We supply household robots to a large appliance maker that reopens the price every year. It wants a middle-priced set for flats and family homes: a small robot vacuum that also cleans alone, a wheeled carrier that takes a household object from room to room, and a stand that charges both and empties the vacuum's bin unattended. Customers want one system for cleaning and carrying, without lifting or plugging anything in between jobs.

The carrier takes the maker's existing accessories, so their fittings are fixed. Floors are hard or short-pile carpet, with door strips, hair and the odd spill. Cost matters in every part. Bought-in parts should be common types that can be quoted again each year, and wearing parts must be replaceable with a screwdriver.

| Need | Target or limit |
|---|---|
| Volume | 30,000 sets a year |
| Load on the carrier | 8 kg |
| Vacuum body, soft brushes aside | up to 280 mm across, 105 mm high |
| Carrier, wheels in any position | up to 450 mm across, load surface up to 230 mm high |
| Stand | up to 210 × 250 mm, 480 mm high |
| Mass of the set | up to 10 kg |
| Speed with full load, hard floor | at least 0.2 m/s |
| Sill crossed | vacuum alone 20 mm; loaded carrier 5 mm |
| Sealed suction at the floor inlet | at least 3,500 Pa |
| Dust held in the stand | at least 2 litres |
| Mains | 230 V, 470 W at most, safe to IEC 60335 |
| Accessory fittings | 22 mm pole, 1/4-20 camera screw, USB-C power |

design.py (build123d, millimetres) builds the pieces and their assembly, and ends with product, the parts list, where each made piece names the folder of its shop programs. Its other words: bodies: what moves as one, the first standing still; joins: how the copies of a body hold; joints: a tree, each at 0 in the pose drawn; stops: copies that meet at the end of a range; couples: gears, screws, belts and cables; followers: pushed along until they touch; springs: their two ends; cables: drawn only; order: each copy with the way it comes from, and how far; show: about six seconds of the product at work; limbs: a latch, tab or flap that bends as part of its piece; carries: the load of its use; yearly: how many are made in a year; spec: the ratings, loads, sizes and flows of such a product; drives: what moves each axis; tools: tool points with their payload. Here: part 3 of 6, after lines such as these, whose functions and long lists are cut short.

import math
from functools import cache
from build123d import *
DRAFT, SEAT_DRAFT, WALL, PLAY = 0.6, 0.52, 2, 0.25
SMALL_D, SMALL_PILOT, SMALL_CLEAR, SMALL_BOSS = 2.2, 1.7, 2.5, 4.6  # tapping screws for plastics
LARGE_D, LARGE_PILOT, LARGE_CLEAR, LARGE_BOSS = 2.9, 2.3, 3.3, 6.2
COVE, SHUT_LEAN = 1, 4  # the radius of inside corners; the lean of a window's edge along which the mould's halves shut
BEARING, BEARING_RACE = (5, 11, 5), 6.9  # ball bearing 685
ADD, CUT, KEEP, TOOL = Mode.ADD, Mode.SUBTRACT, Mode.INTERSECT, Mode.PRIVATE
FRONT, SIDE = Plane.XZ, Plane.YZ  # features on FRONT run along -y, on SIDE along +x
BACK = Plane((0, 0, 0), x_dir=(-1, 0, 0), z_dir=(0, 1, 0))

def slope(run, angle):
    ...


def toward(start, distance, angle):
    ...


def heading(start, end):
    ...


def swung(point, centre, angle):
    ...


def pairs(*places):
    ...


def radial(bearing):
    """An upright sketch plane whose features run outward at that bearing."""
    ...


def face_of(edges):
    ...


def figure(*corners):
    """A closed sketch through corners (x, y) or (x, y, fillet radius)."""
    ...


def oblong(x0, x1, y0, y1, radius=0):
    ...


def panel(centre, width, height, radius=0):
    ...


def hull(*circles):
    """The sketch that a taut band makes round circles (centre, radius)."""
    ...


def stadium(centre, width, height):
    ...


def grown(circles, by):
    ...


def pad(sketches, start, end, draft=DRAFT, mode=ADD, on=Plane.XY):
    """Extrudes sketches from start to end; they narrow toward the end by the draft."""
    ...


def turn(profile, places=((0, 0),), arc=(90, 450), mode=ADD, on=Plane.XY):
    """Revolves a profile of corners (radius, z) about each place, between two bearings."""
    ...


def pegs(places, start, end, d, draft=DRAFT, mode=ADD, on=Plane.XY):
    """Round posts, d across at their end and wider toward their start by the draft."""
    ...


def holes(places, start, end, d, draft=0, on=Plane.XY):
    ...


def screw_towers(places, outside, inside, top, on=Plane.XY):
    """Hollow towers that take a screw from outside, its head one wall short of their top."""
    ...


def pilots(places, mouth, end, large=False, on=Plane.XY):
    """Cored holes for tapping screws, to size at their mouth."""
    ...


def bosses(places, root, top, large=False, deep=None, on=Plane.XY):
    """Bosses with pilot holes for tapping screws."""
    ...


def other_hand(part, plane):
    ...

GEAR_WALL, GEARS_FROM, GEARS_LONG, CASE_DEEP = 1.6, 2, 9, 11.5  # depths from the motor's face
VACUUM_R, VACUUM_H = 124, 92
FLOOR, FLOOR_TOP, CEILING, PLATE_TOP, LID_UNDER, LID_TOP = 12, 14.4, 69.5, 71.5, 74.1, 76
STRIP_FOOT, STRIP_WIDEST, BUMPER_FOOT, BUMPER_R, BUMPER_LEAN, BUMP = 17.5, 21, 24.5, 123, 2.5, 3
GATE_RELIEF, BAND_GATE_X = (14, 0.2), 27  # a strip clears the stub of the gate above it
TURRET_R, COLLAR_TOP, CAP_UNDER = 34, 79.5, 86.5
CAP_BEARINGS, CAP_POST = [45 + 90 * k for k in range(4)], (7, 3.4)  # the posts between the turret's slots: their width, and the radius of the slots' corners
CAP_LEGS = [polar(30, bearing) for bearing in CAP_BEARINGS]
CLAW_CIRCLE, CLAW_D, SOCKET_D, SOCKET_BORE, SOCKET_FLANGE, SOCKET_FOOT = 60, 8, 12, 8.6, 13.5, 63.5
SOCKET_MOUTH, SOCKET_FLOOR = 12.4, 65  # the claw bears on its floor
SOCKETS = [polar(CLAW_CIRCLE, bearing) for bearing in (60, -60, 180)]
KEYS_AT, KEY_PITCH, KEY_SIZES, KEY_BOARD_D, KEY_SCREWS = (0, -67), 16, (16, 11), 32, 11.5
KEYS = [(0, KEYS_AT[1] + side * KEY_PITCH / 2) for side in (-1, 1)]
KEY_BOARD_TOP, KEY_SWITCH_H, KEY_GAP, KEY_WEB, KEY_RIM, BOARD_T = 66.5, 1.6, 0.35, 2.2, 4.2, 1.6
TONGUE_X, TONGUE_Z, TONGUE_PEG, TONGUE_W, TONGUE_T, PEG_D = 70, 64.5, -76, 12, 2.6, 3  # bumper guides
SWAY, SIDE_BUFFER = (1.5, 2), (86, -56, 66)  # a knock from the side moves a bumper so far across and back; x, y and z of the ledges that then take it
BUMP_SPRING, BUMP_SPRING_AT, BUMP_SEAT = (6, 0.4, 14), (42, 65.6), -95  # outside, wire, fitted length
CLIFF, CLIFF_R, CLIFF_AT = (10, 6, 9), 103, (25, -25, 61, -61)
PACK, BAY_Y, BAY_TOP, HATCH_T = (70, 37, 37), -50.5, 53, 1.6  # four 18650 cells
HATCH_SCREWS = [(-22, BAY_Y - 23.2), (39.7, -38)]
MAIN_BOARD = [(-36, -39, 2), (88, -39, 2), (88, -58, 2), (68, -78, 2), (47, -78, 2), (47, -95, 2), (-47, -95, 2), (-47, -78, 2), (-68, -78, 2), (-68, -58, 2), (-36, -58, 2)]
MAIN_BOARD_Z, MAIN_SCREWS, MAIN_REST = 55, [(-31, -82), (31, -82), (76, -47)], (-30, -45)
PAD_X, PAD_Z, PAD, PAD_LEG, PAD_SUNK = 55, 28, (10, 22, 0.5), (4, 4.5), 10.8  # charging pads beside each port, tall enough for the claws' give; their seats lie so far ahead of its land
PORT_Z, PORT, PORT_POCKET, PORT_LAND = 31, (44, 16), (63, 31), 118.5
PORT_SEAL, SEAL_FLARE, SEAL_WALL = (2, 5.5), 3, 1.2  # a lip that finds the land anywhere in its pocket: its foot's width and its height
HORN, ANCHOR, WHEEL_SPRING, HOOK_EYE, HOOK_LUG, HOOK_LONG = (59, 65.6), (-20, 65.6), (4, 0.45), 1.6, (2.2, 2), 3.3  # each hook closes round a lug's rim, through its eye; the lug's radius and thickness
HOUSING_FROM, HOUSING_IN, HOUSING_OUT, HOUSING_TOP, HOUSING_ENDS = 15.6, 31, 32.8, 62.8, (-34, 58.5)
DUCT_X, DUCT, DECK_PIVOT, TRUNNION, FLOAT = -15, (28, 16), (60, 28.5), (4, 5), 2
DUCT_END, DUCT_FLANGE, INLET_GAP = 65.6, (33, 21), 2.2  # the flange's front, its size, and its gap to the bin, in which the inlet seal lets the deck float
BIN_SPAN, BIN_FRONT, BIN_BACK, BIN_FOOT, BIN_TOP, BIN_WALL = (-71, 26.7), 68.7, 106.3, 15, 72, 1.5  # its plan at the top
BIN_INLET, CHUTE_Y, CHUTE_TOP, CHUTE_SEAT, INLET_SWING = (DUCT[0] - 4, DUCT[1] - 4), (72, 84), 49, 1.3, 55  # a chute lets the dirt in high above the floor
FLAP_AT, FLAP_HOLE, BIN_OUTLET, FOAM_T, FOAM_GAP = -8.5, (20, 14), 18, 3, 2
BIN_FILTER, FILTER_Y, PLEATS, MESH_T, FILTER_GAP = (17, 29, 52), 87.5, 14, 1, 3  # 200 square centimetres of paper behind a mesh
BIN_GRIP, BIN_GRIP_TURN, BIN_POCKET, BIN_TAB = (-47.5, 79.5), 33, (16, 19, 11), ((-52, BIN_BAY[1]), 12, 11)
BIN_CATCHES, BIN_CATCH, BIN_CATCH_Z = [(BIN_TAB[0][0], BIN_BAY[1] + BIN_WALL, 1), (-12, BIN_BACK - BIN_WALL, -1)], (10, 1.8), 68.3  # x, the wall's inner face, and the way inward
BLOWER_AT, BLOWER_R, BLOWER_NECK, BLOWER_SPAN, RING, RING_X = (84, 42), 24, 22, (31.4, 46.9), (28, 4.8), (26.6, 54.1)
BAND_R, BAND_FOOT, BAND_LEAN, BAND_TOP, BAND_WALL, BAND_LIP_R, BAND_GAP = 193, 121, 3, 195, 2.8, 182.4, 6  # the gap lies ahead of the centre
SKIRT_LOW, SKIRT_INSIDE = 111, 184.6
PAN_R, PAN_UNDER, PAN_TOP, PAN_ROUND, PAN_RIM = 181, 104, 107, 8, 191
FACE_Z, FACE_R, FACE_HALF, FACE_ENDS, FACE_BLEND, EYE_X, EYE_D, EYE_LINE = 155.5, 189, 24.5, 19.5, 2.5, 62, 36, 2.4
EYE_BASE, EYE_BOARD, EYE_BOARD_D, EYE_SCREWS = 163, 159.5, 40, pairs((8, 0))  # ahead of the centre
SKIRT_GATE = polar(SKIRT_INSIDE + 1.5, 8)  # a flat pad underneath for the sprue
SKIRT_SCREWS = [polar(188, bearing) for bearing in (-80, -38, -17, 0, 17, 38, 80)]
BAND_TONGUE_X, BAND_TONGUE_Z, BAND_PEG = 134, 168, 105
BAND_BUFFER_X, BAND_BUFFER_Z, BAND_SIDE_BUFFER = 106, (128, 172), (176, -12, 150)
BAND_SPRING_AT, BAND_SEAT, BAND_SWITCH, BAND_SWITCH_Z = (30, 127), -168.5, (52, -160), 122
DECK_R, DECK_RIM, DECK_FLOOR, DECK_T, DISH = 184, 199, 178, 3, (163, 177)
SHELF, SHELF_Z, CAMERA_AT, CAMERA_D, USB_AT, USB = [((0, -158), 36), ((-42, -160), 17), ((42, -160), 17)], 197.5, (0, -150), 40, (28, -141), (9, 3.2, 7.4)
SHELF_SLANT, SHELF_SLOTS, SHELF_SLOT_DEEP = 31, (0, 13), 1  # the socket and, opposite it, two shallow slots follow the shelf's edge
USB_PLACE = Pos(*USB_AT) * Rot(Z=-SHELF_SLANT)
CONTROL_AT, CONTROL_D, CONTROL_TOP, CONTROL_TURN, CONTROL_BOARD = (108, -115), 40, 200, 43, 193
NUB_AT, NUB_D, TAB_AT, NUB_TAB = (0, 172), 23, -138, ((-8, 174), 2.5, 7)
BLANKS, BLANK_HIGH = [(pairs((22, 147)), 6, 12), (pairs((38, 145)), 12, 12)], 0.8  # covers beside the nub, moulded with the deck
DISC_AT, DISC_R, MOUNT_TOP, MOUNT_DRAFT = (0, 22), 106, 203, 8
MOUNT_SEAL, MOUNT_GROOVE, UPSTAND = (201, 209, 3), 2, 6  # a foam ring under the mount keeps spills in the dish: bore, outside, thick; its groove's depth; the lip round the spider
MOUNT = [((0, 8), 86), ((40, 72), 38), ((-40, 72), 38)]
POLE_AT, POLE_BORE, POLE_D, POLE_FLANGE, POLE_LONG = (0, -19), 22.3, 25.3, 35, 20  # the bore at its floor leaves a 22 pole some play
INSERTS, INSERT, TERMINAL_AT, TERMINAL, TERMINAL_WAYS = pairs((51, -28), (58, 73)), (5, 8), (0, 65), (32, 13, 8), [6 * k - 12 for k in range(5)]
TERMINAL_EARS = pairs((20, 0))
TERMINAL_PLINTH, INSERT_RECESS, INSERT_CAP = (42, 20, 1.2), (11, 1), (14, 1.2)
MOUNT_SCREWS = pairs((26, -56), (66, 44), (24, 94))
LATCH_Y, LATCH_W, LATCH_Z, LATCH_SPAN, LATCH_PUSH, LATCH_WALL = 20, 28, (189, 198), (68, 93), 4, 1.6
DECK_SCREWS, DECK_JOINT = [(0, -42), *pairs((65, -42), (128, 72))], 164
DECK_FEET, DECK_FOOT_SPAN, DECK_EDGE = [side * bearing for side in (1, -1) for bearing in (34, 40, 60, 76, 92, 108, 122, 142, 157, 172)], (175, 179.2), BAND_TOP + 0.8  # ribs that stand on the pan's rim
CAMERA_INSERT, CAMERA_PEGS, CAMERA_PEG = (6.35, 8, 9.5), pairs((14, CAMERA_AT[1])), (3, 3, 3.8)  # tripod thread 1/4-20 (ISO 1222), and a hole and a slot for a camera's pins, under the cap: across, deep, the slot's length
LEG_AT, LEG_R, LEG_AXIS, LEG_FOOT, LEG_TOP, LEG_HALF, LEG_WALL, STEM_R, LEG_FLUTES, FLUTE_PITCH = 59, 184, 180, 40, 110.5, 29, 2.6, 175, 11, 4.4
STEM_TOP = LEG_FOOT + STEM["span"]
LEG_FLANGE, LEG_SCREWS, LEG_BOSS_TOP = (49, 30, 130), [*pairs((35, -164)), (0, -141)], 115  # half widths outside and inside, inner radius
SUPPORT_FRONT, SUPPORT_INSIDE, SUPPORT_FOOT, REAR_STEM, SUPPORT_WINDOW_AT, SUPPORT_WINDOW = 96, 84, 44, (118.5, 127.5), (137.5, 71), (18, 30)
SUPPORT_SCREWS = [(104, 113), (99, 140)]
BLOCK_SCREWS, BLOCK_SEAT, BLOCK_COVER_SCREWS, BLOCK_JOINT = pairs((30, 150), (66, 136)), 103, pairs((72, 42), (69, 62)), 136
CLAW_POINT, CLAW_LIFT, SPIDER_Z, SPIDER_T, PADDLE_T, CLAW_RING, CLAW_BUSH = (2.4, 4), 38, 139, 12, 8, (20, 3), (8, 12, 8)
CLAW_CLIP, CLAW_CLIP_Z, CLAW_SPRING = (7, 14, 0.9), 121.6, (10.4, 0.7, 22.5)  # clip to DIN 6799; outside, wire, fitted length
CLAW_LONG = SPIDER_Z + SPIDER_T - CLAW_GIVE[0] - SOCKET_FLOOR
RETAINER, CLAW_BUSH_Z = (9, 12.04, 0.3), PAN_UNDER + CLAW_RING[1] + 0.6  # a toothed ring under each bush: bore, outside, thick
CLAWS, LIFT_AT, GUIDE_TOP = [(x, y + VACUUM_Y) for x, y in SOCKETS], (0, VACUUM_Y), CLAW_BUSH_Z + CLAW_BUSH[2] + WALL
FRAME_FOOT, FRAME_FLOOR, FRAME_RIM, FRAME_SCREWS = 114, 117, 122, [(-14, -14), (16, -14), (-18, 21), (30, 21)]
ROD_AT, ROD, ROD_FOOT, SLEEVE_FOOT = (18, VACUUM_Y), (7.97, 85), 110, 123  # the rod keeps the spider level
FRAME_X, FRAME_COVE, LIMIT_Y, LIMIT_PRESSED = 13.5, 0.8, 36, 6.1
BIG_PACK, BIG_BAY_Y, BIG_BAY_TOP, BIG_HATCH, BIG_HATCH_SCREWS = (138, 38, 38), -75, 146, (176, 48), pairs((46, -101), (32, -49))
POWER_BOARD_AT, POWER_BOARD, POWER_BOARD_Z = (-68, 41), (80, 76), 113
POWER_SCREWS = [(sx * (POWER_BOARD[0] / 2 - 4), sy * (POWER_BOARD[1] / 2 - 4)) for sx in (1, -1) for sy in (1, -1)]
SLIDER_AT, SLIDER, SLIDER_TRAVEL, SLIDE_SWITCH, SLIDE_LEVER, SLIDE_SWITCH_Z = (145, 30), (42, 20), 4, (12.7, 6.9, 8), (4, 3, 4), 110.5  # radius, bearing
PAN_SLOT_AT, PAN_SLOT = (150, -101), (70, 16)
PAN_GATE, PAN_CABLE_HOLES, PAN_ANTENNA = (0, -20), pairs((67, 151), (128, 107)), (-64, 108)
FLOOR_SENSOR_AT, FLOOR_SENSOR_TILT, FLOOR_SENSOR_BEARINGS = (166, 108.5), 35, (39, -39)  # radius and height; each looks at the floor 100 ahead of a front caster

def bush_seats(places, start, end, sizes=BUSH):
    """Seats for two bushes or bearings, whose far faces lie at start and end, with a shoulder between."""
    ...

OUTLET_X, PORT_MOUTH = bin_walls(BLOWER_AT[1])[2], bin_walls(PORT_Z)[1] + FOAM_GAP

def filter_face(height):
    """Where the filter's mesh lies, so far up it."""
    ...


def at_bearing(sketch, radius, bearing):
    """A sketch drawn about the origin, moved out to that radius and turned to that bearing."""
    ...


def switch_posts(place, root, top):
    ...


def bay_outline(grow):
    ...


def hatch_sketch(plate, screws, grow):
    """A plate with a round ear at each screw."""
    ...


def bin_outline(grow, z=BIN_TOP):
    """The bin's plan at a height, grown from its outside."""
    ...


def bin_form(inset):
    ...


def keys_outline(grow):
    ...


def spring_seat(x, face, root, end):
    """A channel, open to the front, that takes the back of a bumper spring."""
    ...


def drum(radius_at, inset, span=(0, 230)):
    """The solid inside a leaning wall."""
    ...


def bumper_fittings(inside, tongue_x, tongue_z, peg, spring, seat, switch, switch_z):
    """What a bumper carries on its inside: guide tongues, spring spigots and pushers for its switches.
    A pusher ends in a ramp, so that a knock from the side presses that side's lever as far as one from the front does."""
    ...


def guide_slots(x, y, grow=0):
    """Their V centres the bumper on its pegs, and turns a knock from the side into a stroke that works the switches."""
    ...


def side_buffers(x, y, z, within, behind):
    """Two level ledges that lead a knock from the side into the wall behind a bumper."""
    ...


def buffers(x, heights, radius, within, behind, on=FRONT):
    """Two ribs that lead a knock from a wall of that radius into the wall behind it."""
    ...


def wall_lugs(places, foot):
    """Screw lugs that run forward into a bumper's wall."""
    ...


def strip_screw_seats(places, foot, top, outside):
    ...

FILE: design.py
def make_turret_cap():
    with BuildPart() as cap:
        turn([(TURRET_R - WALL, CAP_UNDER), (TURRET_R, CAP_UNDER), (TURRET_R - 0.1, VACUUM_H, 3), (TURRET_R - 4, VACUUM_H), (TURRET_R - 4.2, VACUUM_H - 0.3), (0, VACUUM_H - 0.3), (0, VACUUM_H - WALL), (TURRET_R - WALL - 0.1, VACUUM_H - WALL, 1)])
        wall = turn([(TURRET_R - WALL + 0.1, COLLAR_TOP), (TURRET_R - 0.1, COLLAR_TOP), (TURRET_R, CAP_UNDER), (TURRET_R - WALL, CAP_UNDER)], mode=TOOL)
        half, corner = CAP_POST[0] / 2, CAP_POST[1]
        flank = [(half - 0.2, COLLAR_TOP), (half, CAP_UNDER + 0.2, corner), (half + 2 * corner, CAP_UNDER + 0.2), (half + 2 * corner, CAP_UNDER + 1)]
        add([wall & pad(figure(*flank, *((-x, *rest) for x, *rest in flank[::-1])), 20, TURRET_R + 1, 0, TOOL, radial(bearing)) for bearing in CAP_BEARINGS])
        bosses(CAP_LEGS, VACUUM_H - WALL, COLLAR_TOP, deep=9)
    return cap.part


def make_claw_socket():
    """A cup with a funnel mouth; its flange seats on z = 0."""
    top, floor, foot = (z - LID_UNDER + 0.2 for z in (LID_TOP, SOCKET_FLOOR, SOCKET_FOOT))
    with BuildPart() as socket:
        turn([(0, foot), (SOCKET_D / 2 - 0.3, foot), (SOCKET_D / 2, foot + 0.5), (SOCKET_D / 2, 0), (SOCKET_FLANGE / 2, 0), (SOCKET_FLANGE / 2, top), (SOCKET_MOUTH / 2, top), (SOCKET_BORE / 2, 0), (SOCKET_BORE / 2, floor), (0, floor)])
    return socket.part


def make_vacuum_keypad():
    """The keys hang on a thin web, whose rim is glued to the shell."""
    with BuildPart() as keypad:
        pad(keys_outline(KEY_RIM), PLATE_TOP, PLATE_TOP + 0.8, 0)
        holes(pairs((KEY_SCREWS, KEYS_AT[1])), PLATE_TOP - 1, PLATE_TOP + 1, SMALL_BOSS + 0.4)
        for key, d in zip(KEYS, KEY_SIZES):
            turn([(0, PLATE_TOP + 0.5), (d / 2, PLATE_TOP + 0.5), (d / 2, LID_TOP, 0.6), (0, LID_TOP)], [key])
        pegs(KEYS, PLATE_TOP, KEY_BOARD_TOP + KEY_SWITCH_H + KEY_GAP, 3.4)
    return keypad.part


def hatch(plate, screws, under):
    with BuildPart() as cover:
        pad(hatch_sketch(plate, screws, 0), under, under + HATCH_T, 0)
        holes(screws, under - 1, under + HATCH_T + 1, SMALL_CLEAR)
    return cover.part


def make_battery_hatch():
    return hatch(bay_outline(1), HATCH_SCREWS, FLOOR)


def chute_way(grow):
    """From the inlet round a bend and up: the chute's bore or, grown by a wall, its outside."""
    (front, back), sill = CHUTE_Y, DECK_PIVOT[1] - BIN_INLET[1] / 2 - grow
    bend = pad(figure((front - 1, sill), (back + grow, sill, 11 + grow), (back + grow, CHUTE_TOP + 2), (front - 1, CHUTE_TOP + 2)), DUCT_X - DUCT[0], DUCT_X + DUCT[0], 0, TOOL, SIDE)
    return bend & pad(oblong(DUCT_X - BIN_INLET[0] / 2 - 0.3, DUCT_X + BIN_INLET[0] / 2 + 0.3, front, back + grow - 0.02, COVE), CHUTE_TOP + 0.1, BIN_FOOT, mode=TOOL)


def chute_underside():
    plan = oblong(DUCT_X - BIN_INLET[0] / 2, DUCT_X + BIN_INLET[0] / 2, CHUTE_Y[0] + 1.5, CHUTE_Y[1], 1)
    return pad(plan, BIN_FOOT - 0.1, DECK_PIVOT[1], mode=TOOL) - chute_way(BIN_WALL)


def make_bin():
    """Dust comes in at the front and rises through the chute; clean air leaves on the left, and the tower empties it through the back."""
    floor, half, heel = BIN_FOOT + BIN_WALL, BIN_INLET[0] / 2 + BIN_WALL + 0.6, filter_face(0).X
    with BuildPart() as cup:
        chute = pad(oblong(DUCT_X - half - CHUTE_SEAT / 2, DUCT_X + half, BIN_FRONT - 3, CHUTE_Y[1] + BIN_WALL + 0.3, 2), floor - 0.2, CHUTE_TOP, mode=TOOL)
        room = (bin_form(BIN_WALL) - chute).solid()
        corners = [edge for edge in room.edges().filter_by_position(Axis.Z, floor + 1, CHUTE_TOP - 1) if chute.distance_to(edge.center()) < 0.01 and edge.center().Y < CHUTE_Y[0] + 1]
        add(bin_form(0) - room.fillet(BIN_WALL / 2, [*corners, *room.edges().group_by(Axis.Z)[0]]))
        add(pad(oblong(heel - 2, heel, BIN_FRONT, BIN_BACK), floor - 0.2, floor + 4, mode=TOOL) & bin_form(BIN_WALL / 2))  # it holds the filter's foot against its seal
        add([chute_way(0), chute_underside()], mode=CUT)
        pad(panel((DUCT_X, DECK_PIVOT[1]), *BIN_INLET, 2), -BIN_FRONT + 1, -CHUTE_Y[0] - 0.6, 0, CUT, FRONT)
        pad(panel((-FLAP_AT, PORT_Z - 1), FLAP_HOLE[0], FLAP_HOLE[1] - 4, 2), BIN_BACK + 1, BIN_BACK - 4, 0, CUT, BACK)
        holes([BLOWER_AT], OUTLET_X + 2, OUTLET_X - 3, BIN_OUTLET, on=SIDE)
        for x, wall, _ in BIN_CATCHES:  # for the lid's barbs
            pad(panel((-x, BIN_CATCH_Z), *BIN_CATCH), wall - 2, wall + 2, 0, CUT, BACK)
    return cup.part


GRIP_PLANE = Plane(Pos(*BIN_GRIP) * Rot(Z=BIN_GRIP_TURN))


def make_bin_lid():
    """A close plug with a sloped barb in front and behind; fingers take the bin by the rib between its two pockets, and a thumb peels the lid off by its tab."""
    (wide, long, deep), catch, foot = BIN_POCKET, BIN_CATCH_Z + BIN_CATCH[1] / 2 - 0.1, BIN_TOP - 7
    with BuildPart() as lid:
        pad([bin_outline(0), panel(*BIN_TAB, 3)], BIN_TOP, BIN_TOP + BIN_WALL, 0)
        add(pad(bin_outline(-BIN_WALL - 0.05, BIN_TOP - 2), BIN_TOP, BIN_TOP - 2.8, mode=TOOL) - pad(bin_outline(-BIN_WALL - 1.35, BIN_TOP - 2), BIN_TOP - 3, BIN_TOP, 0, TOOL))
        for x, wall, way in BIN_CATCHES:
            pad(oblong(x - 8, x + 8, wall + way * 0.1, wall + way * 1.45), BIN_TOP, foot)
            pad(figure(*((wall + way * out, z) for out, z in ((0.5, catch + 0.3), (-0.5, catch - 0.3), (-0.5, catch - 0.6), (0.5, catch - 2.3)))), x - BIN_CATCH[0] / 2 + 0.3, x + BIN_CATCH[0] / 2 - 0.3, 0, on=SIDE)
        top = filter_face(BIN_FILTER[2] - 4)
        pad([panel((top.X - 0.73, FILTER_Y + side * 13), 1.6, 3) for side in (1, -1)], BIN_TOP, top.Z)  # they wedge the filter's top against its seal
        pad(panel((0, 0), 2 * wide + 1.8 + 2 * BIN_WALL, long + 2 * BIN_WALL, 6), BIN_TOP, BIN_TOP - deep, on=GRIP_PLANE)
        pad([figure((side * 0.9, -long / 2), (side * 0.9, long / 2), *((side * (0.9 + wide), end * long / 2, 4.5) for end in (1, -1))) for side in (1, -1)], BIN_TOP + BIN_WALL + 0.1, BIN_TOP + BIN_WALL - deep, mode=CUT, on=GRIP_PLANE)
        pad(panel((0, 0), 1.6, long - 1, 0.6), BIN_TOP + 1, LID_UNDER - PLAY, on=GRIP_PLANE)
    return lid.part


def flat_frame(outside, inside, thick, corner):
    with BuildPart() as frame:
        with BuildSketch():
            RectangleRounded(*outside, corner + (outside[1] - inside[1]) / 3)
            RectangleRounded(*inside, corner, mode=CUT)
        extrude(amount=thick)
    return frame.part


INLET_SEAL = (DUCT_FLANGE, BIN_INLET, FOAM_T, 2)
FLAP, INLET_FLAP = (FLAP_HOLE[0] + 4, FLAP_HOLE[1], 1), (BIN_INLET[1] + 2 * CHUTE_SEAT, BIN_INLET[0] + 3.8, 0.8)
FLAP_SEAL, FILTER_SEAL, BLOWER_SEAL = ((32, 22), (26, 16), FOAM_T, 2), ((29, 51), (23, 45), 4, 1), (BLOWER_NECK - 3, RING[0], FOAM_T)  # foam, each squeezed by 1


def make_inlet_seal():
    return flat_frame(*INLET_SEAL)


def make_flap_seal():
    return flat_frame(*FLAP_SEAL)


def make_filter_seal():
    return flat_frame(*FILTER_SEAL)


def washer(bore, outside, thick):
    with BuildPart() as ring:
        with BuildSketch():
            Circle(outside / 2)
            Circle(bore / 2, mode=CUT)
        extrude(amount=thick)
    return ring.part


def make_blower_seal():
    return washer(*BLOWER_SEAL)


def make_port_seal():
    """A flaring lip on a flat foot; the suction draws it onto the land."""
    outline, (foot, high) = lambda grow: panel((0, 0), PORT[0] + 2 * grow, PORT[1] + 2 * grow, 4 + grow), PORT_SEAL
    flare = math.degrees(math.atan(SEAL_FLARE / high))
    with BuildPart() as seal:
        pad(outline(foot + SEAL_FLARE), high, 0, flare)
        pad(outline(foot + SEAL_FLARE - SEAL_WALL - 0.1), high, SEAL_WALL, flare, CUT)
        pad(outline(0), -1, high, 0, CUT)
    return seal.part


def rubber_flap(width, height, thick):
    with BuildPart() as flap:
        extrude(panel((0, 0), width, height, 2), thick)
    return flap.part


def make_bin_flap():
    return rubber_flap(*FLAP)


def make_inlet_flap():
    return rubber_flap(*INLET_FLAP)


def make_blower_ring():
    with BuildPart() as ring:
        turn([(BLOWER_NECK / 2 - 0.25, 0), (RING[0] / 2, 0, 0.6), (RING[0] / 2, RING[1], 0.6), (BLOWER_NECK / 2 - 0.25, RING[1])])
    return ring.part


def make_charging_pad():
    """A plate whose back lies on z = 0, with a leg bent up at each end; a lead is soldered to one."""
    (wide, high, thick), (leg_wide, leg_long) = PAD, PAD_LEG
    half = [(high / 2, -thick, 2 * thick), (high / 2, leg_long), (high / 2 - thick, leg_long), (high / 2 - thick, 0, thick)]
    with BuildPart() as plate:
        pad(figure(*half, *((-y, *rest) for y, *rest in half[::-1])), -leg_wide / 2, leg_wide / 2, 0, on=SIDE)
        pad(panel((0, 0), wide, high - 4 * thick, 1), -thick, 0, 0)
    return plate.part


def coil(outside, wire, length):
    with BuildPart() as spring:
        turn([(outside / 2 - wire, 0), (outside / 2, 0), (outside / 2, length), (outside / 2 - wire, length)])
    return spring.part


SPRING_EYES = Vector(*ANCHOR, HOUSING_FROM + HOOK_LUG[1] / 2), Vector(*HORN, CASE_DEEP + HOOK_LUG[1] / 2)
WHEEL_SPRING_LONG = round((SPRING_EYES[1] - SPRING_EYES[0]).length - 2 * HOOK_LONG, 1)


def make_wheel_spring():
    return coil(*WHEEL_SPRING, WHEEL_SPRING_LONG)


def make_return_spring():
    return coil(*BUMP_SPRING)


def bare_board(outline, screws):
    with BuildPart() as board:
        extrude(outline, BOARD_T)
        holes(screws, -1, BOARD_T + 1, SMALL_CLEAR)
    return board.part


def make_main_board():
    return bare_board(figure(*MAIN_BOARD), MAIN_SCREWS)


def make_key_board():
    return bare_board(stadium((0, 0), KEY_BOARD_D, KEY_BOARD_D), pairs((KEY_SCREWS, 0)))


# ================================================================ platform: pan, legs and bands
def leg_flange(grow):
    """Seen from below, with the leg at the front."""
    outside, inside, radius = LEG_FLANGE[0] + grow, LEG_FLANGE[1] + grow, LEG_FLANGE[2] - grow
    return figure((-outside - 6, -LEG_R - 6), (outside + 6, -LEG_R - 6), (inside, -radius, 24 + grow), (-inside, -radius, 24 + grow))


def at_legs(places):
    return [swung(place, (0, 0), side * LEG_AT) for side in (1, -1) for place in places]


def pan_radius(z):
    return PAN_R - 0.9 + slope(z - PAN_UNDER, DRAFT)


def pan_form(inset, top):
    return turn([(0, PAN_UNDER + inset), (pan_radius(PAN_UNDER) - inset, PAN_UNDER + inset, PAN_ROUND - inset), (pan_radius(top) - inset, top), (0, top)], mode=TOOL)


def big_bay(grow):
    return panel((0, BIG_BAY_Y), BIG_PACK[0] + 1.6 + 2 * grow, BIG_PACK[1] + 1.6 + 2 * grow, 2 + grow)


def big_hatch(grow):
    return panel((0, BIG_BAY_Y), BIG_HATCH[0] + 2 * grow, BIG_HATCH[1] + 2 * grow, 5 + grow)


def on_slider(sketch):
    return at_bearing(sketch, *SLIDER_AT)


def floor_sensor_seat(bearing):
    """A notch, open upward, that holds the sensor at its tilt over a window."""
    (radius, _), tilt = FLOOR_SENSOR_AT, FLOOR_SENSOR_TILT
    inner, outer = (toward(FLOOR_SENSOR_AT, side * (CLIFF[1] / 2 + 0.05), tilt) for side in (-1, 1))
    top = toward(inner, CLIFF[2], tilt + 90)
    pad(at_bearing(panel((0, 0), CLIFF[0] + 3.6, 10.6), radius - 1, bearing), PAN_TOP - 0.2, PAN_TOP + 3.4)
    pad(figure(top, inner, outer, (outer[0], top[1])), -CLIFF[0] / 2 - 0.1, CLIFF[0] / 2 + 0.1, 0, CUT, radial(bearing - 90))
    pad(at_bearing(panel((0, 0), CLIFF[0] - 2, 8, 1), radius + 2, bearing), PAN_TOP + 5, PAN_UNDER - 1, mode=CUT)


def pan_windows():
    """Open behind the face and round the bands' tongues: each window, and the height of its sill."""
    top, sill = PAN_RIM + 1, BAND_TONGUE_Z - 0.15
    wide = TONGUE_W + 2 * SWAY[0] + 0.5 + 2 * slope(top - sill, SHUT_LEAN)
    tongues = pad([panel((x, side * 120), wide, 38) for x in (BAND_TONGUE_X, -BAND_TONGUE_X) for side in (1, -1)], top, sill, SHUT_LEAN, TOOL)
    return [(pad(oblong(-92, 92, -200, -120), top, BAND_FOOT, SHUT_LEAN, TOOL), BAND_FOOT), *((window, sill) for window in tongues)]


def make_pan():
    """The load-bearing floor."""
    root, inside = PAN_TOP - 0.2, pan_form(1, PAN_RIM)
    with BuildPart() as pan:
        add(pan_form(0, PAN_RIM) - pan_form(PAN_TOP - PAN_UNDER, PAN_RIM + 1))
        add([window for window, _ in pan_windows()], mode=CUT)
        # short ribs inward from the legs, and long ones along and across the floor
        ribs = [oblong(-0.9, 0.9, -LEG_FLANGE[2], -105).rotate(Axis.Z, side * LEG_AT) for side in (1, -1)]
        ribs += [oblong(x - 0.9, x + 0.9, -54.5, 180) for x in (114, -114)] + [oblong(-190, 190, y - 0.9, y + 0.9) for y in (-8, 88)]
        add([rib & inside for rib in pad(ribs, root, PAN_TOP + 7, mode=TOOL)])
        # raised floors over the recesses in the underside
        raised = [leg_flange(WALL + 0.2).rotate(Axis.Z, side * LEG_AT) for side in (1, -1)]
        add([floor & inside for floor in pad(raised, root, PAN_TOP + 2.5, 0, TOOL)])
        pad([hatch_sketch(big_hatch(2), BIG_HATCH_SCREWS, 2), on_slider(stadium((0, 0), SLIDER[0] + 4, SLIDER[1] + 4))], root, PAN_TOP + 1.4, 0)
        pad(at_bearing(stadium((0, 0), PAN_SLOT[0] + 4, PAN_SLOT[1] + 4), *PAN_SLOT_AT), root, PAN_TOP + 2.8, 0)
        pegs(at_legs(LEG_SCREWS), PAN_TOP + 1, LEG_BOSS_TOP + WALL, LARGE_BOSS + 4.4)
        pegs(CLAWS, root, PAN_UNDER + CLAW_RING[1] + WALL, CLAW_RING[0] + 4, 0)
        pegs(CLAWS, PAN_TOP, GUIDE_TOP, CLAW_BUSH[1] + 4)
        pad(big_bay(WALL), root, BIG_BAY_TOP)
        pegs(BIG_HATCH_SCREWS, PAN_TOP, PAN_TOP + 7, SMALL_BOSS)
        pegs(pairs(*SUPPORT_SCREWS), root, PAN_TOP + 8, LARGE_BOSS)
        pegs(BLOCK_SCREWS, PAN_UNDER + 0.2, BLOCK_SEAT, 6, 0)
        pegs([PAN_GATE], PAN_UNDER + 0.2, BLOCK_SEAT, 7, 0)  # the sprue's pad
        pad(on_slider(panel((0, 0), SLIDE_SWITCH[0] + 3.4, SLIDE_SWITCH[1] + 3.4, 1)), PAN_TOP + 1, SLIDE_SWITCH_Z + 3)
        bosses([(POWER_BOARD_AT[0] + x, POWER_BOARD_AT[1] + y) for x, y in POWER_SCREWS], PAN_TOP, POWER_BOARD_Z)
        bosses(FRAME_SCREWS, PAN_TOP, FRAME_FOOT, True, deep=8.4)
        switch_posts(BAND_SWITCH, PAN_TOP, BAND_SWITCH_Z)
        for side in (1, -1):
            spring_seat(side * BAND_SPRING_AT[0], BAND_SEAT, root, BAND_SPRING_AT[1] + 3.4)
        screw_towers(DECK_SCREWS, PAN_UNDER, PAN_TOP, DECK_JOINT)
        for bearing in FLOOR_SENSOR_BEARINGS:
            floor_sensor_seat(bearing)
        # from below
        pad([leg_flange(0.2).rotate(Axis.Z, side * LEG_AT) for side in (1, -1)], PAN_UNDER - 1, PAN_TOP + 0.01, 0, CUT)
        holes(at_legs(LEG_SCREWS), PAN_TOP - 1, LEG_BOSS_TOP, LARGE_BOSS + 0.3, DRAFT)
        holes(at_legs(LEG_SCREWS), LEG_BOSS_TOP - 1, LEG_BOSS_TOP + 3, LARGE_CLEAR)
        pad(big_bay(0), PAN_UNDER, BIG_BAY_TOP - WALL, mode=CUT)
        pad(hatch_sketch(big_hatch(0.2), BIG_HATCH_SCREWS, 0.2), PAN_UNDER - 1, PAN_UNDER + HATCH_T, 0, CUT)
        pilots(BIG_HATCH_SCREWS, PAN_UNDER + HATCH_T, PAN_TOP + 5.6)
        pad(panel((-30, BIG_BAY_Y + BIG_PACK[1] / 2 - 4), 12, 6, 2), BIG_BAY_TOP - WALL - 1, BIG_BAY_TOP + 1, 0, CUT)  # the pack's lead
        pilots(pairs(*SUPPORT_SCREWS), PAN_UNDER, PAN_TOP + 6.5, True)
        holes(BLOCK_SCREWS, BLOCK_SEAT - 1, PAN_TOP + 1, SMALL_CLEAR)
        holes(PAN_CABLE_HOLES, PAN_UNDER - 1, PAN_TOP + 1, 8)
        holes(CLAWS, PAN_UNDER - 1, PAN_UNDER + CLAW_RING[1], CLAW_RING[0] - 3, 25)
        holes(CLAWS, PAN_UNDER, CLAW_BUSH_Z + CLAW_BUSH[2], CLAW_BUSH[1] - 0.04)
        holes(CLAWS, PAN_UNDER, GUIDE_TOP + 0.1, CLAW_D + 0.3, DRAFT)
        pad(on_slider(stadium((0, 0), *SLIDER)), PAN_UNDER - 1, PAN_UNDER + 1.8, 0, CUT)
        pad(on_slider(panel((0, 0), SLIDE_LEVER[0] + 2.6 + SLIDER_TRAVEL, SLIDE_LEVER[1] + 3)), PAN_UNDER, SLIDE_SWITCH_Z + 1, 0, CUT)
        pad(on_slider(panel((0, 0), SLIDE_SWITCH[0] + 0.2, SLIDE_SWITCH[1] + 0.2)), SLIDE_SWITCH_Z + 4, SLIDE_SWITCH_Z, 0, CUT)
        pad(at_bearing(stadium((0, 0), *PAN_SLOT), *PAN_SLOT_AT), PAN_UNDER - 1, PAN_TOP + 0.6, 2, CUT)
    return pan.part


def make_platform_hatch():
    return hatch(big_hatch(0), BIG_HATCH_SCREWS, PAN_UNDER)


def make_slider():
    """The power switch's knob, about its stem."""
    top = PAN_UNDER + 1.6
    with BuildPart() as knob:
        pad(stadium((0, 0), SLIDER[0] - SLIDER_TRAVEL - 0.6, SLIDER[1] - 0.6), top, PAN_UNDER, 0)
        pad(stadium((0, 0), 2.4, SLIDER[1] - 3), PAN_UNDER, PAN_UNDER - 1.6, 0)
        pad(panel((0, 0), SLIDE_LEVER[0] + 2.6, SLIDE_LEVER[1] + 2.6), top, SLIDE_SWITCH_Z - 0.4)
        pad(panel((0, 0), SLIDE_LEVER[0] - 0.02, SLIDE_LEVER[1] - 0.02), SLIDE_SWITCH_Z, SLIDE_SWITCH_Z - SLIDE_LEVER[2], SEAT_DRAFT, CUT)
    return knob.part


def outer_radius(z):
    """Of the legs and rear supports."""
    return LEG_R - (LEG_TOP - z) * math.tan(math.radians(DRAFT))


def bullet(inset):
    half = LEG_HALF - inset
    profile = [(0, LEG_FOOT + inset), (half - 2.5, LEG_FOOT + inset, 20 - inset), (half, PAN_UNDER + inset, 5 + inset), (half + 7 + inset, PAN_UNDER + inset), (half + 7 + inset, LEG_TOP + 1), (0, LEG_TOP + 1)]
    return turn(profile, [(0, -LEG_AXIS)], mode=TOOL) & drum(outer_radius, inset)


def outer_lip(foot):
    """Runs up from a rear support, outside the pan's round edge."""
    return turn([(PAN_R - 0.1, foot), (outer_radius(foot), foot), (LEG_R, LEG_TOP), (PAN_R + 0.1, LEG_TOP)], mode=TOOL)


def make_leg():
    """Stands at the front; turned about the platform's centre to its place."""
    with BuildPart() as leg:
        turn([(0, PAN_UNDER), (outer_radius(PAN_UNDER), PAN_UNDER, 2), (LEG_R, LEG_TOP), (PAN_R + 0.1, LEG_TOP), (PAN_R - 0.1, PAN_TOP), (0, PAN_TOP)])
        pad(leg_flange(0), PAN_UNDER - 1, LEG_TOP + 1, 0, KEEP)
        add(bullet(0) & pad(leg_flange(20), 0, PAN_UNDER + 2, 0, TOOL))
        add(bullet(LEG_WALL), mode=CUT)
        add(pegs([(0, -STEM_R)], LEG_FOOT + 1, STEM_TOP, BEARING[1] + 4.4, mode=TOOL) & bullet(1))
        bush_seats([(0, -STEM_R)], LEG_FOOT, STEM_TOP, BEARING)
        bosses(LEG_SCREWS, PAN_TOP - 1, LEG_BOSS_TOP, True, deep=8.6)
        flute = Solid.make_cylinder(3.2, PAN_UNDER - LEG_FOOT, Plane((0, -outer_radius(LEG_FOOT - 4) - 3, LEG_FOOT - 4), z_dir=(0, -math.tan(math.radians(DRAFT)), 1)))
        add([flute.rotate(Axis.Z, math.degrees((k - (LEG_FLUTES - 1) / 2) * FLUTE_PITCH / LEG_R)) for k in range(LEG_FLUTES)], mode=CUT)
    return leg.part


def support_form(inset):
    foot, top = SUPPORT_FOOT + inset, PAN_UNDER + bool(inset)
    block = pad(figure((SUPPORT_INSIDE + inset, SUPPORT_FRONT + inset, 24 - inset), (200, SUPPORT_FRONT + inset), (200, 200), (SUPPORT_INSIDE + inset, 200)), top, foot, 1, TOOL)
    rounded = [edge for edge in block.edges().group_by(Axis.Z)[0] if max(edge.center().X, edge.center().Y) < 190]
    rim = turn([(0, foot - 1), (outer_radius(foot) - 1.25 * inset, foot - 1, 4.5 - inset), (outer_radius(top + 1) - 1.25 * inset, top + 1), (0, top + 1)], mode=TOOL)
    return block.fillet(11 - inset, rounded) & rim


@cache
def make_left_support():
    with BuildPart() as support:
        add(support_form(0))
        add(outer_lip(PAN_UNDER) & pad(oblong(SUPPORT_INSIDE, 200, SUPPORT_FRONT, 200), PAN_UNDER, LEG_TOP, 0, TOOL))
        add(support_form(LEG_WALL), mode=CUT)
        pegs([REAR_STEM], SUPPORT_FOOT + 1, LEG_FOOT, BEARING[1] + 3.2)
        add(pegs([REAR_STEM], SUPPORT_FOOT + 1, STEM_TOP, BEARING[1] + 4.4, mode=TOOL) & support_form(1))
        bush_seats([REAR_STEM], LEG_FOOT, STEM_TOP, BEARING)
        screw_towers(SUPPORT_SCREWS, SUPPORT_FOOT, SUPPORT_FOOT + LEG_WALL, PAN_UNDER)
        pad(stadium(SUPPORT_WINDOW_AT, *SUPPORT_WINDOW), -SUPPORT_FRONT + 1, -SUPPORT_FRONT - 4, 0, CUT, FRONT)
    return support.part


def make_right_support():
    return other_hand(make_left_support(), Plane.YZ)


def make_support_window():
    """Its rim's front lies on z = 0."""
    with BuildPart() as pane:
        pad(stadium((0, 0), SUPPORT_WINDOW[0] - 0.3, SUPPORT_WINDOW[1] - 0.3), 0, 1.8, 0)
        pad(stadium((0, 0), SUPPORT_WINDOW[0] + 2, SUPPORT_WINDOW[1] + 4), 0, -1.2, 0)
    return pane.part


def band_radius(z):
    return BAND_R - BAND_LEAN * (z - BAND_FOOT) / (BAND_TOP - BAND_FOOT)


def band_form(inset, foot, chamfered=False):
    """The band as a solid, inset from its outside; the rear one draws in at its foot."""
    top, low = BAND_TOP - inset, [(0, foot), (band_radius(foot) - inset, foot)]
    if chamfered:
        low = [(0, SKIRT_LOW + inset), (SKIRT_INSIDE - 1, SKIRT_LOW + inset), (BAND_R - 1.6 - inset * 0.9, SKIRT_LOW + 0.9 + inset * 0.9, 5.5 - inset), (BAND_R - inset, BAND_FOOT)]
    return turn([*low, (band_radius(top) - inset, top - 1.2, 7.5 - inset), (BAND_LIP_R - 1, top), (0, top)], mode=TOOL)


def face_recess(inset):
    """The sunk face: two half cones and the sweep between them, down to a round floor."""
    half = lambda r: FACE_HALF + inset * 0.45 + (r - FACE_R) * 1.1
    near, far = FACE_R - 8, FACE_R + 8
    middle = turn([(near, FACE_Z - half(near)), (far, FACE_Z - half(far)), (far, FACE_Z + half(far)), (near, FACE_Z + half(near))], arc=(-FACE_ENDS, FACE_ENDS), mode=TOOL)
    ends = [turn([(0, near), (half(near), near), (half(far), far), (0, far)], [(0, FACE_Z)], (0, 180) if side > 0 else (180, 360), TOOL, radial(side * FACE_ENDS)) for side in (1, -1)]
    return middle.fuse(*ends) - drum(lambda z: FACE_R, inset)


def eye_arcs(x, grow):
    """Four arcs of light with gaps on the diagonals."""
    arcs = [Edge.make_three_point_arc(*(toward((x, FACE_Z), EYE_D / 2, 90 * k + turned) for turned in (-35, 0, 35))) for k in range(4)]
    return [face_of(Wire([arc]).offset_2d(EYE_LINE / 2 + grow).edges()) for arc in arcs]


def at_eyes(places):
    return [(side * EYE_X + x, FACE_Z + z) for side in (1, -1) for x, z in places]

def make_front_band():
    """The platform's bumper, with its face."""
    with BuildPart() as band:
        add(band_form(0, BAND_FOOT) - face_recess(0))
        radii = lambda edge: [math.hypot((edge @ t).X, (edge @ t).Y) for t in (0, 0.5, 1)]
        round_face = [edge for edge in band.edges() if all(abs((edge @ t).Z - FACE_Z) < FACE_HALF + 7.5 and (edge @ t).Y < -150 for t in (0, 0.5, 1))]
        fillet([edge for edge in round_face if max(radii(edge)) - min(radii(edge)) < 1.5], FACE_BLEND)
        add(band_form(BAND_WALL, BAND_FOOT - 1) - face_recess(BAND_WALL), mode=CUT)
        holes([(0, 0)], BAND_TOP - 6, BAND_TOP + 1, 2 * BAND_LIP_R)
        pad(oblong(-200, 200, -BAND_GAP, 200), 100, 200, 0, CUT)
        inner, behind_face = drum(band_radius, 1.4), drum(lambda z: FACE_R, 1.4)
        fittings = bumper_fittings(lambda z: band_radius(z) - BAND_WALL, BAND_TONGUE_X, BAND_TONGUE_Z, BAND_PEG, BAND_SPRING_AT, BAND_SEAT, BAND_SWITCH, BAND_SWITCH_Z)
        add([part & inner for part in fittings[:2] + wall_lugs(SKIRT_SCREWS, BAND_FOOT)])
        add([(part & inner) - face_recess(1.2) for part in fittings[2:]])
        add([boss & behind_face for boss in pegs(at_eyes(EYE_SCREWS), FACE_R, EYE_BASE, SMALL_BOSS, mode=TOOL, on=FRONT)])
        add(buffers(BAND_BUFFER_X, BAND_BUFFER_Z, BAND_R, inner, pan_form(0, PAN_RIM).moved(Pos(0, -BUMP))))
        add(side_buffers(*BAND_SIDE_BUFFER, inner, pan_form(0, PAN_RIM)))
        pilots(at_eyes(EYE_SCREWS), EYE_BASE, EYE_BASE + 7.5, on=FRONT)
        holes(SKIRT_SCREWS, BAND_FOOT - 1, BAND_FOOT + 5, SMALL_PILOT)
        pad(guide_slots(BAND_TONGUE_X, -BAND_PEG), BAND_TONGUE_Z - 1, BAND_TONGUE_Z + TONGUE_T + 1, 0, CUT)
        pad(eye_arcs(EYE_X, 0) + eye_arcs(-EYE_X, 0), EYE_BASE, FACE_R, 0, CUT, FRONT)
    return band.part


def make_band_strip():
    with BuildPart() as strip:
        add(band_form(0, 0, True) - band_form(BAND_WALL, 0, True))
        holes([(0, 0)], SKIRT_LOW - 1, BAND_FOOT, 2 * SKIRT_INSIDE)
        pad(oblong(-200, 200, -200, -BAND_GAP), SKIRT_LOW - 1, BAND_FOOT, 0, KEEP)
        strip_screw_seats(SKIRT_SCREWS, SKIRT_LOW, BAND_FOOT, band_form(0.4, 0, True))
        pegs([SKIRT_GATE], SKIRT_LOW + 1, SKIRT_LOW, 2.4, 0)
        pad(panel((BAND_GATE_X, -BAND_R), GATE_RELIEF[0], 20), BAND_FOOT + 1, BAND_FOOT - GATE_RELIEF[1], 0, CUT)
    return strip.part


def make_rear_band():
    with BuildPart() as band:
        add(band_form(0, 0, True) - band_form(BAND_WALL, 0, True))
        holes([(0, 0)], SKIRT_LOW - 1, BAND_FOOT, 2 * SKIRT_INSIDE)
        holes([(0, 0)], BAND_TOP - 6, BAND_TOP + 1, 2 * BAND_LIP_R)
        pad(oblong(-200, 200, -200, 0), 100, 200, 0, CUT)
        tongues = [panel((x, BAND_TONGUE_Z + TONGUE_T / 2), TONGUE_W + 0.3, TONGUE_T + 0.3) for x in (BAND_TONGUE_X, -BAND_TONGUE_X)]
        add([tongue & drum(band_radius, 1.4) for tongue in pad(tongues, 140, BAND_PEG - 6, mode=TOOL, on=BACK)])
        add(buffers(BAND_BUFFER_X, BAND_BUFFER_Z, BAND_R, drum(band_radius, 1.4), pan_form(0, PAN_RIM).moved(Pos(0, 0.1)), BACK))
        holes(pairs((BAND_TONGUE_X, BAND_PEG)), BAND_TONGUE_Z - 1, BAND_TONGUE_Z + TONGUE_T + 1, PEG_D + 0.3)
    return band.part


def make_light_ring():
    screws = at_eyes(EYE_SCREWS)[:2]
    with BuildPart() as ring:
        pad(eye_arcs(EYE_X, 0), EYE_BASE, FACE_R, 0.8, on=FRONT)
        add(drum(lambda z: FACE_R, 0.05), mode=KEEP)
        pegs([(EYE_X, FACE_Z)], EYE_BASE - 1.5, EYE_BASE, EYE_BOARD_D, 0, on=FRONT)
        pegs(screws, EYE_BASE - 1.5, EYE_BOARD, SMALL_BOSS + 0.2, 0, on=FRONT)
        holes(screws, EYE_BOARD - 1, EYE_BASE + 1, SMALL_CLEAR, on=FRONT)
    return ring.part


def make_eye_board():
    return bare_board(stadium((0, 0), EYE_BOARD_D, EYE_BOARD_D), EYE_SCREWS)


def make_power_board():
    return bare_board(panel((0, 0), *POWER_BOARD, 3), POWER_SCREWS)


# ================================================================ platform: deck and mount
def bump(circles, top, edge, inset, draft=MOUNT_DRAFT, foot=DECK_FLOOR - 4):
    """A rise in the deck with a rounded top, inset from its outside; the circles give its outline at the deck's floor."""
    grow = (DECK_FLOOR - foot) * math.tan(math.radians(draft)) - inset
    outline = hull(*grown(circles, grow)) if len(circles) > 1 else Face(Wire.make_circle(circles[0][1] + grow)).moved(Pos(*circles[0][0]))
    rise = pad(outline, foot, top - inset, draft, TOOL)
    return rise.fillet(edge - inset, rise.edges().group_by(Axis.Z)[-1]) if edge > inset else rise


def deck_form(inset):
    """What lies under the deck's top side (inset 0) or under its underside."""
    floor, rim = DECK_FLOOR - inset, DECK_RIM - inset
    dish = [(0, 150), (0, floor), (DISH[0] + inset * 0.5, floor, 14 + inset), (DISH[1] + inset * 0.95, rim, 0 if inset else 2), (DECK_R - inset, rim, 0 if inset else 2.4), (DECK_R - inset + 0.1, 150)]
    rises = [bump(grown(SHELF, 3), SHELF_Z, 4, inset), bump([(CONTROL_AT, CONTROL_D / 2 + 4.5)], CONTROL_TOP, 1, inset), bump([(NUB_AT, NUB_D / 2 + 3)], DECK_RIM + 2, 2, inset)]
    within = drum(lambda z: DECK_R - 3.6, inset * 0.2)
    return turn(dish, mode=TOOL).fuse(*(rise & within for rise in rises))


def spider_room(grow):
    return hull(*((claw, 9 + grow) for claw in CLAWS), ((FRAME_X + 2, LIMIT_Y), 15 + grow))


def seal_groove(grow, foot, top, mode):
    inner, outer = MOUNT_SEAL[0] / 2 - 0.3 - grow, MOUNT_SEAL[1] / 2 + 0.3 + grow
    return turn([(inner, foot), (outer, foot), (outer + 0.1, top), (inner - 0.1, top)], [DISC_AT], mode=mode)


def control_places(places):
    return [swung((CONTROL_AT[0] + x, CONTROL_AT[1] + y), CONTROL_AT, CONTROL_TURN) for x, y in places]


CONTROL_KEYS, CONTROL_SCREWS = control_places([(0, KEY_PITCH / 2), (0, -KEY_PITCH / 2)]), control_places(pairs((KEY_SCREWS, 0)))
DISC_UNDER = DECK_FLOOR - DECK_T


def make_deck():
    under = DISC_UNDER - DECK_T
    with BuildPart() as deck:
        add(deck_form(0) - deck_form(DECK_T))
        turn([(DISH[1] + 1, 140), (DECK_R + 2, 140), (DECK_R + 2, DECK_EDGE), (DECK_R - 3, DECK_EDGE), (DISH[1] + 3, BAND_TOP - 8)], mode=CUT)  # the rim ends over the bands
        holes([(0, 0)], 140, under - 1, 2 * DECK_R)
        pad(at_bearing(stadium((0, 0), 26, 5), DECK_R - 3.6, TAB_AT), DECK_RIM - 1, DECK_RIM + 1.6, 5)
        pad(stadium(*NUB_TAB), DECK_RIM + 1, DECK_RIM + 3.8, 5)
        pad([panel(place, wide, long, wide / 2 - 0.5) for places, wide, long in BLANKS for place in places], DECK_FLOOR - 0.2, DECK_FLOOR + BLANK_HIGH, 5)
        pegs([DISC_AT], DISC_UNDER + 0.2, under, 2 * (DISC_R + DECK_T), 0)
        holes([DISC_AT], DECK_FLOOR + 1, DISC_UNDER, 2 * DISC_R + 1.2)
        holes([CAMERA_AT], SHELF_Z + 1, SHELF_Z - 1, CAMERA_D + 0.3)
        holes([CONTROL_AT], CONTROL_TOP + 1, CONTROL_TOP - 0.8, CONTROL_D - 1.8)
        holes(CONTROL_KEYS, CONTROL_BOARD, CONTROL_TOP, KEY_PITCH - 3)  # the keypad bends into these
        pad(stadium((0, 0), USB[0] + 3, USB[1] + 3).moved(USB_PLACE), SHELF_Z - 2, SHELF_Z - DECK_T - 3, 0)
        pad(stadium((0, 0), USB[0] + 0.12, USB[1] + 0.12).moved(USB_PLACE), SHELF_Z + 1, SHELF_Z - 7, 0, CUT)
        pad([stadium((-along, 0), *USB[:2]).moved(Pos(-USB_AT[0], USB_AT[1]) * Rot(Z=SHELF_SLANT)) for along in SHELF_SLOTS], SHELF_Z + 1, SHELF_Z - SHELF_SLOT_DEEP, 0, CUT)
        feet = pad([oblong(-1, 1, -DECK_FOOT_SPAN[1], -DECK_FOOT_SPAN[0]).rotate(Axis.Z, bearing) for bearing in DECK_FEET], DECK_RIM, PAN_RIM, mode=TOOL)
        add([foot & deck_form(1) for foot in feet])
        pegs([CAMERA_AT], SHELF_Z - 2, SHELF_Z - CAMERA_INSERT[2] - 4.5, CAMERA_INSERT[1] + 5.4)
        holes([CAMERA_AT], SHELF_Z, SHELF_Z - CAMERA_INSERT[2] - 2.5, CAMERA_INSERT[1])
        pegs(CAMERA_PEGS, SHELF_Z - 2, SHELF_Z - CAMERA_PEG[1] - 3.5, CAMERA_PEG[0] + 3.6)
        holes(CAMERA_PEGS[:1], SHELF_Z, SHELF_Z - CAMERA_PEG[1] - 1.5, CAMERA_PEG[0])
        pad(stadium(CAMERA_PEGS[1], CAMERA_PEG[2], CAMERA_PEG[0]), SHELF_Z, SHELF_Z - CAMERA_PEG[1] - 1.5, 0, CUT)
        pegs(CONTROL_SCREWS, CONTROL_TOP - 2, CONTROL_BOARD, SMALL_BOSS)
        pilots(CONTROL_SCREWS, CONTROL_BOARD, CONTROL_BOARD + 5.4)
        bosses(DECK_SCREWS[:3], under, DECK_JOINT, True)
        bosses(DECK_SCREWS[3:], DISC_UNDER + 1, DECK_JOINT, True, deep=10)
        guides = pairs((BAND_TONGUE_X, BAND_PEG), (BAND_TONGUE_X, -BAND_PEG))
        add([post & deck_form(1) for post in pegs(guides, DECK_RIM, BAND_TONGUE_Z + TONGUE_T + 0.3, 4.4, mode=TOOL)])
        pegs(guides, DECK_FLOOR, BAND_TONGUE_Z, PEG_D, 0)
        seal_groove(WALL, under - MOUNT_GROOVE, under, ADD)
        seal_groove(0, DISC_UNDER - MOUNT_GROOVE, DISC_UNDER, CUT)
        pad(spider_room(1.8), DISC_UNDER - 0.2, DISC_UNDER + UPSTAND)
        pad(spider_room(0), DISC_UNDER + UPSTAND + 0.1, under - 1, mode=CUT)
        holes(MOUNT_SCREWS, under - 1, DISC_UNDER + 1, LARGE_CLEAR)
        for side in (1, -1):  # rails under the latches, and pegs that keep them in
            pad([oblong(side * (LATCH_SPAN[0] - LATCH_PUSH), side * (LATCH_SPAN[0] + 10), y - 1.2, y + 1.2) for y in (LATCH_Y - LATCH_W / 2 + 2.2, LATCH_Y + LATCH_W / 2 - 2.2)], DISC_UNDER - 0.2, LATCH_Z[0] - 0.15)
            pad([oblong(side * (LATCH_SPAN[0] + LATCH_WALL), side * (LATCH_SPAN[0] + 7), y - 0.55, y + 0.55) for y in (LATCH_Y - LATCH_W / 2 + 2.5, LATCH_Y + LATCH_W / 2 - 2.5)], LATCH_Z[0] - 1, LATCH_Z[0] + 2.8, 0)
    return deck.part


def make_camera_cap():
    """Two pegs hold it; a fingernail lifts it at the notch behind."""
    with BuildPart() as cap:
        turn([(0, 0), (CAMERA_D / 2, 0), (CAMERA_D / 2, 2.4, 1), (0, 2.4)])
        pegs([(x, 0) for x, _ in CAMERA_PEGS], 0, -CAMERA_PEG[1], CAMERA_PEG[0] + 0.05, 0)
        pad(stadium((0, CAMERA_D / 2), 10, 5), -1, 1.4, 0, CUT)
    return cap.part


def make_control_keypad():
    """Two keys with a groove between them; its underside lies on z = 0."""
    with BuildPart() as keypad:
        turn([(0, 0), (CONTROL_D / 2 - 1, 0), (CONTROL_D / 2 - 1, 1.6, 0.5), (0, 1.6)])
        pad(panel((0, 0), CONTROL_D, 1), 2, 1.1, 0, CUT)
        pegs([(0, side * KEY_PITCH / 2) for side in (1, -1)], 0, CONTROL_BOARD + KEY_SWITCH_H + KEY_GAP - CONTROL_TOP + 0.8, 3.4)
    return keypad.part


def make_mount():
    """Takes the pole or a module, on four M4 inserts."""
    ceiling, seat = MOUNT_TOP - DECK_T, LATCH_SPAN[0] - LATCH_PUSH
    with BuildPart() as mount:
        pegs([DISC_AT], DISC_UNDER, DECK_FLOOR, 2 * DISC_R, 0)
        add(bump(MOUNT, MOUNT_TOP, 7, 0, foot=DECK_FLOOR - 1))
        fillet([edge for edge in mount.edges() if abs(edge.center().Z - DECK_FLOOR) < 0.01 and not (edge.geom_type == GeomType.CIRCLE and edge.radius > DISC_R - 1)], 2.5)
        add(bump(MOUNT, MOUNT_TOP, 7, DECK_T), mode=CUT)
        pegs([POLE_AT], ceiling + 0.2, ceiling - 4.5, POLE_D + 4)
        holes([POLE_AT], MOUNT_TOP + 1, ceiling - 5, POLE_D + 0.1)
        holes([POLE_AT], MOUNT_TOP + 1, MOUNT_TOP - 0.8, POLE_FLANGE + 0.3)
        pegs(INSERTS, ceiling + 0.2, MOUNT_TOP - INSERT[1] - 4, INSERT[0] + 4.6)
        holes(INSERTS, MOUNT_TOP + 1, MOUNT_TOP - INSERT_RECESS[1], INSERT_RECESS[0])
        holes(INSERTS, MOUNT_TOP, MOUNT_TOP - 2.5 - INSERT[1], INSERT[0])  # with room for the melt
        pad(stadium(TERMINAL_AT, *TERMINAL_PLINTH[:2]), MOUNT_TOP - 0.2, MOUNT_TOP + TERMINAL_PLINTH[2], 5)
        pad([stadium((x, TERMINAL_AT[1]), 2.4, TERMINAL[1] - 2) for x in TERMINAL_WAYS], ceiling - 1, MOUNT_TOP + 2, 0, CUT)
        bosses([(x, TERMINAL_AT[1]) for x, _ in TERMINAL_EARS], ceiling, ceiling - TERMINAL[2] + WALL)
        bosses(MOUNT_SCREWS, ceiling, DISC_UNDER, True)
        for side in (1, -1):  # the latches' guides and spring seats
            pad(oblong(side * (seat - 1.8), side * 77, LATCH_Y - LATCH_W / 2 - 2, LATCH_Y + LATCH_W / 2 + 2), ceiling + 0.2, LATCH_Z[0] + 0.5)
            pad(oblong(LATCH_Y - LATCH_W / 2 - 0.2, LATCH_Y + LATCH_W / 2 + 0.2, LATCH_Z[0] - 0.2, LATCH_Z[1] + 0.2), side * 100, side * 76, 0, CUT, SIDE)
            pad(oblong(side * (seat - 0.06), side * 78, LATCH_Y - LATCH_W / 2 - 0.3, LATCH_Y + LATCH_W / 2 + 0.3), LATCH_Z[0], LATCH_Z[1] + 0.2, mode=CUT)
    return mount.part


def make_insert_cap():
    """Shuts a thread of the mount that no module uses; its flange seats on z = 0."""
    with BuildPart() as cap:
        turn([(0, 0), (INSERT_CAP[0] / 2, 0), (INSERT_CAP[0] / 2 - 0.1, INSERT_CAP[1], 0.5), (0, INSERT_CAP[1])])
        pegs([(0, 0)], 0, 0.1 - INSERT_RECESS[1], INSERT_RECESS[0] + 0.3, 0)
        pegs([(0, 0)], 0, -4, 3.3, 1)
    return cap.part


def make_mount_seal():
    return washer(*MOUNT_SEAL)


def make_pole_sleeve():
    """Its flange seats on z = 0."""
    with BuildPart() as sleeve:
        turn([(0, -POLE_LONG), (POLE_D / 2 - 0.35, -POLE_LONG, 1), (POLE_D / 2, 0), (POLE_FLANGE / 2, 0), (POLE_FLANGE / 2, 1.2, 0.2), (POLE_BORE / 2 + 0.35, 1.2, 0.6), (POLE_BORE / 2, 1.5 - POLE_LONG, 0.4), (0, 1.5 - POLE_LONG)])
    return sleeve.part


LATCH_SPRING_Z = LATCH_Z[1] - LATCH_WALL - BUMP_SPRING[0] / 2 - 0.2


def make_latch():
    """Points along +x; hollow from below."""
    (back, tip), (foot, top) = LATCH_SPAN, LATCH_Z
    seat = back - LATCH_PUSH + BUMP_SPRING[2]
    form = lambda inset: pad(figure((back - 1, foot - inset), (tip - inset * 0.8, foot - inset), (tip - 4.5 - inset * 0.8, top - inset, 2 - inset * 0.6), (back - 1, top - inset)), -LATCH_W, LATCH_W, 0, TOOL, FRONT)
    with BuildPart() as latch:
        add(form(0) & pad(oblong(back, tip + 1, -LATCH_W / 2, LATCH_W / 2), foot, top + 1, mode=TOOL))
        plans = [oblong(back + LATCH_WALL, tip, side * 4.8, side * (LATCH_W / 2 - LATCH_WALL)) for side in (1, -1)] + [oblong(seat + LATCH_WALL, tip, -3.3, 3.3), oblong(back - 2, seat + 0.06, -3.3, 3.3)]
        *pockets, channel = [(pocket & form(LATCH_WALL)).solid() for pocket in pad(plans, foot, top, mode=TOOL)]
        add([pocket.fillet(LATCH_WALL / 2, [edge for edge in pocket.edges() if edge.center().Z > foot + 0.1]) for pocket in pockets], mode=CUT)
        add(channel.fillet(LATCH_WALL / 2, channel.edges().filter_by(Axis.X).group_by(Axis.Z)[-1]), mode=CUT)  # its end stays flat for the spring
    return latch.part


# ================================================================ platform: claws
def make_claw():
    """Its tip lies on z = 0. A spring on its clip presses it into the socket, and so puts platform weight on the vacuum's wheels."""
    radius, groove, low = CLAW_D / 2 - 0.04, CLAW_CLIP[0] / 2, CLAW_CLIP_Z - SOCKET_FLOOR
    high = low + CLAW_CLIP[2] + 0.05
    with BuildPart() as pin:
        turn([
            (0, 0), (CLAW_POINT[0] / 2, 0), (radius, CLAW_POINT[1]), (radius, low), (groove, low), (groove, high), (radius, high),
            (radius, CLAW_LONG), (radius + 1.5, CLAW_LONG), (radius + 1.5, CLAW_LONG + 1.8, 0.5), (0, CLAW_LONG + 1.8)])
    return pin.part


def make_claw_spring():
    return coil(*CLAW_SPRING)


SPIDER_SLEEVE = (ROD_AT[0] - LIFT_AT[0], 0)


def spider_channels(grow=0):
    ends = lambda socket: [(toward((0, 0), reach, heading((0, 0), socket)), 2.1 + grow) for reach in (8, CLAW_CIRCLE - 9.5)]
    return [hull(*ends(socket)) for socket in SOCKETS]
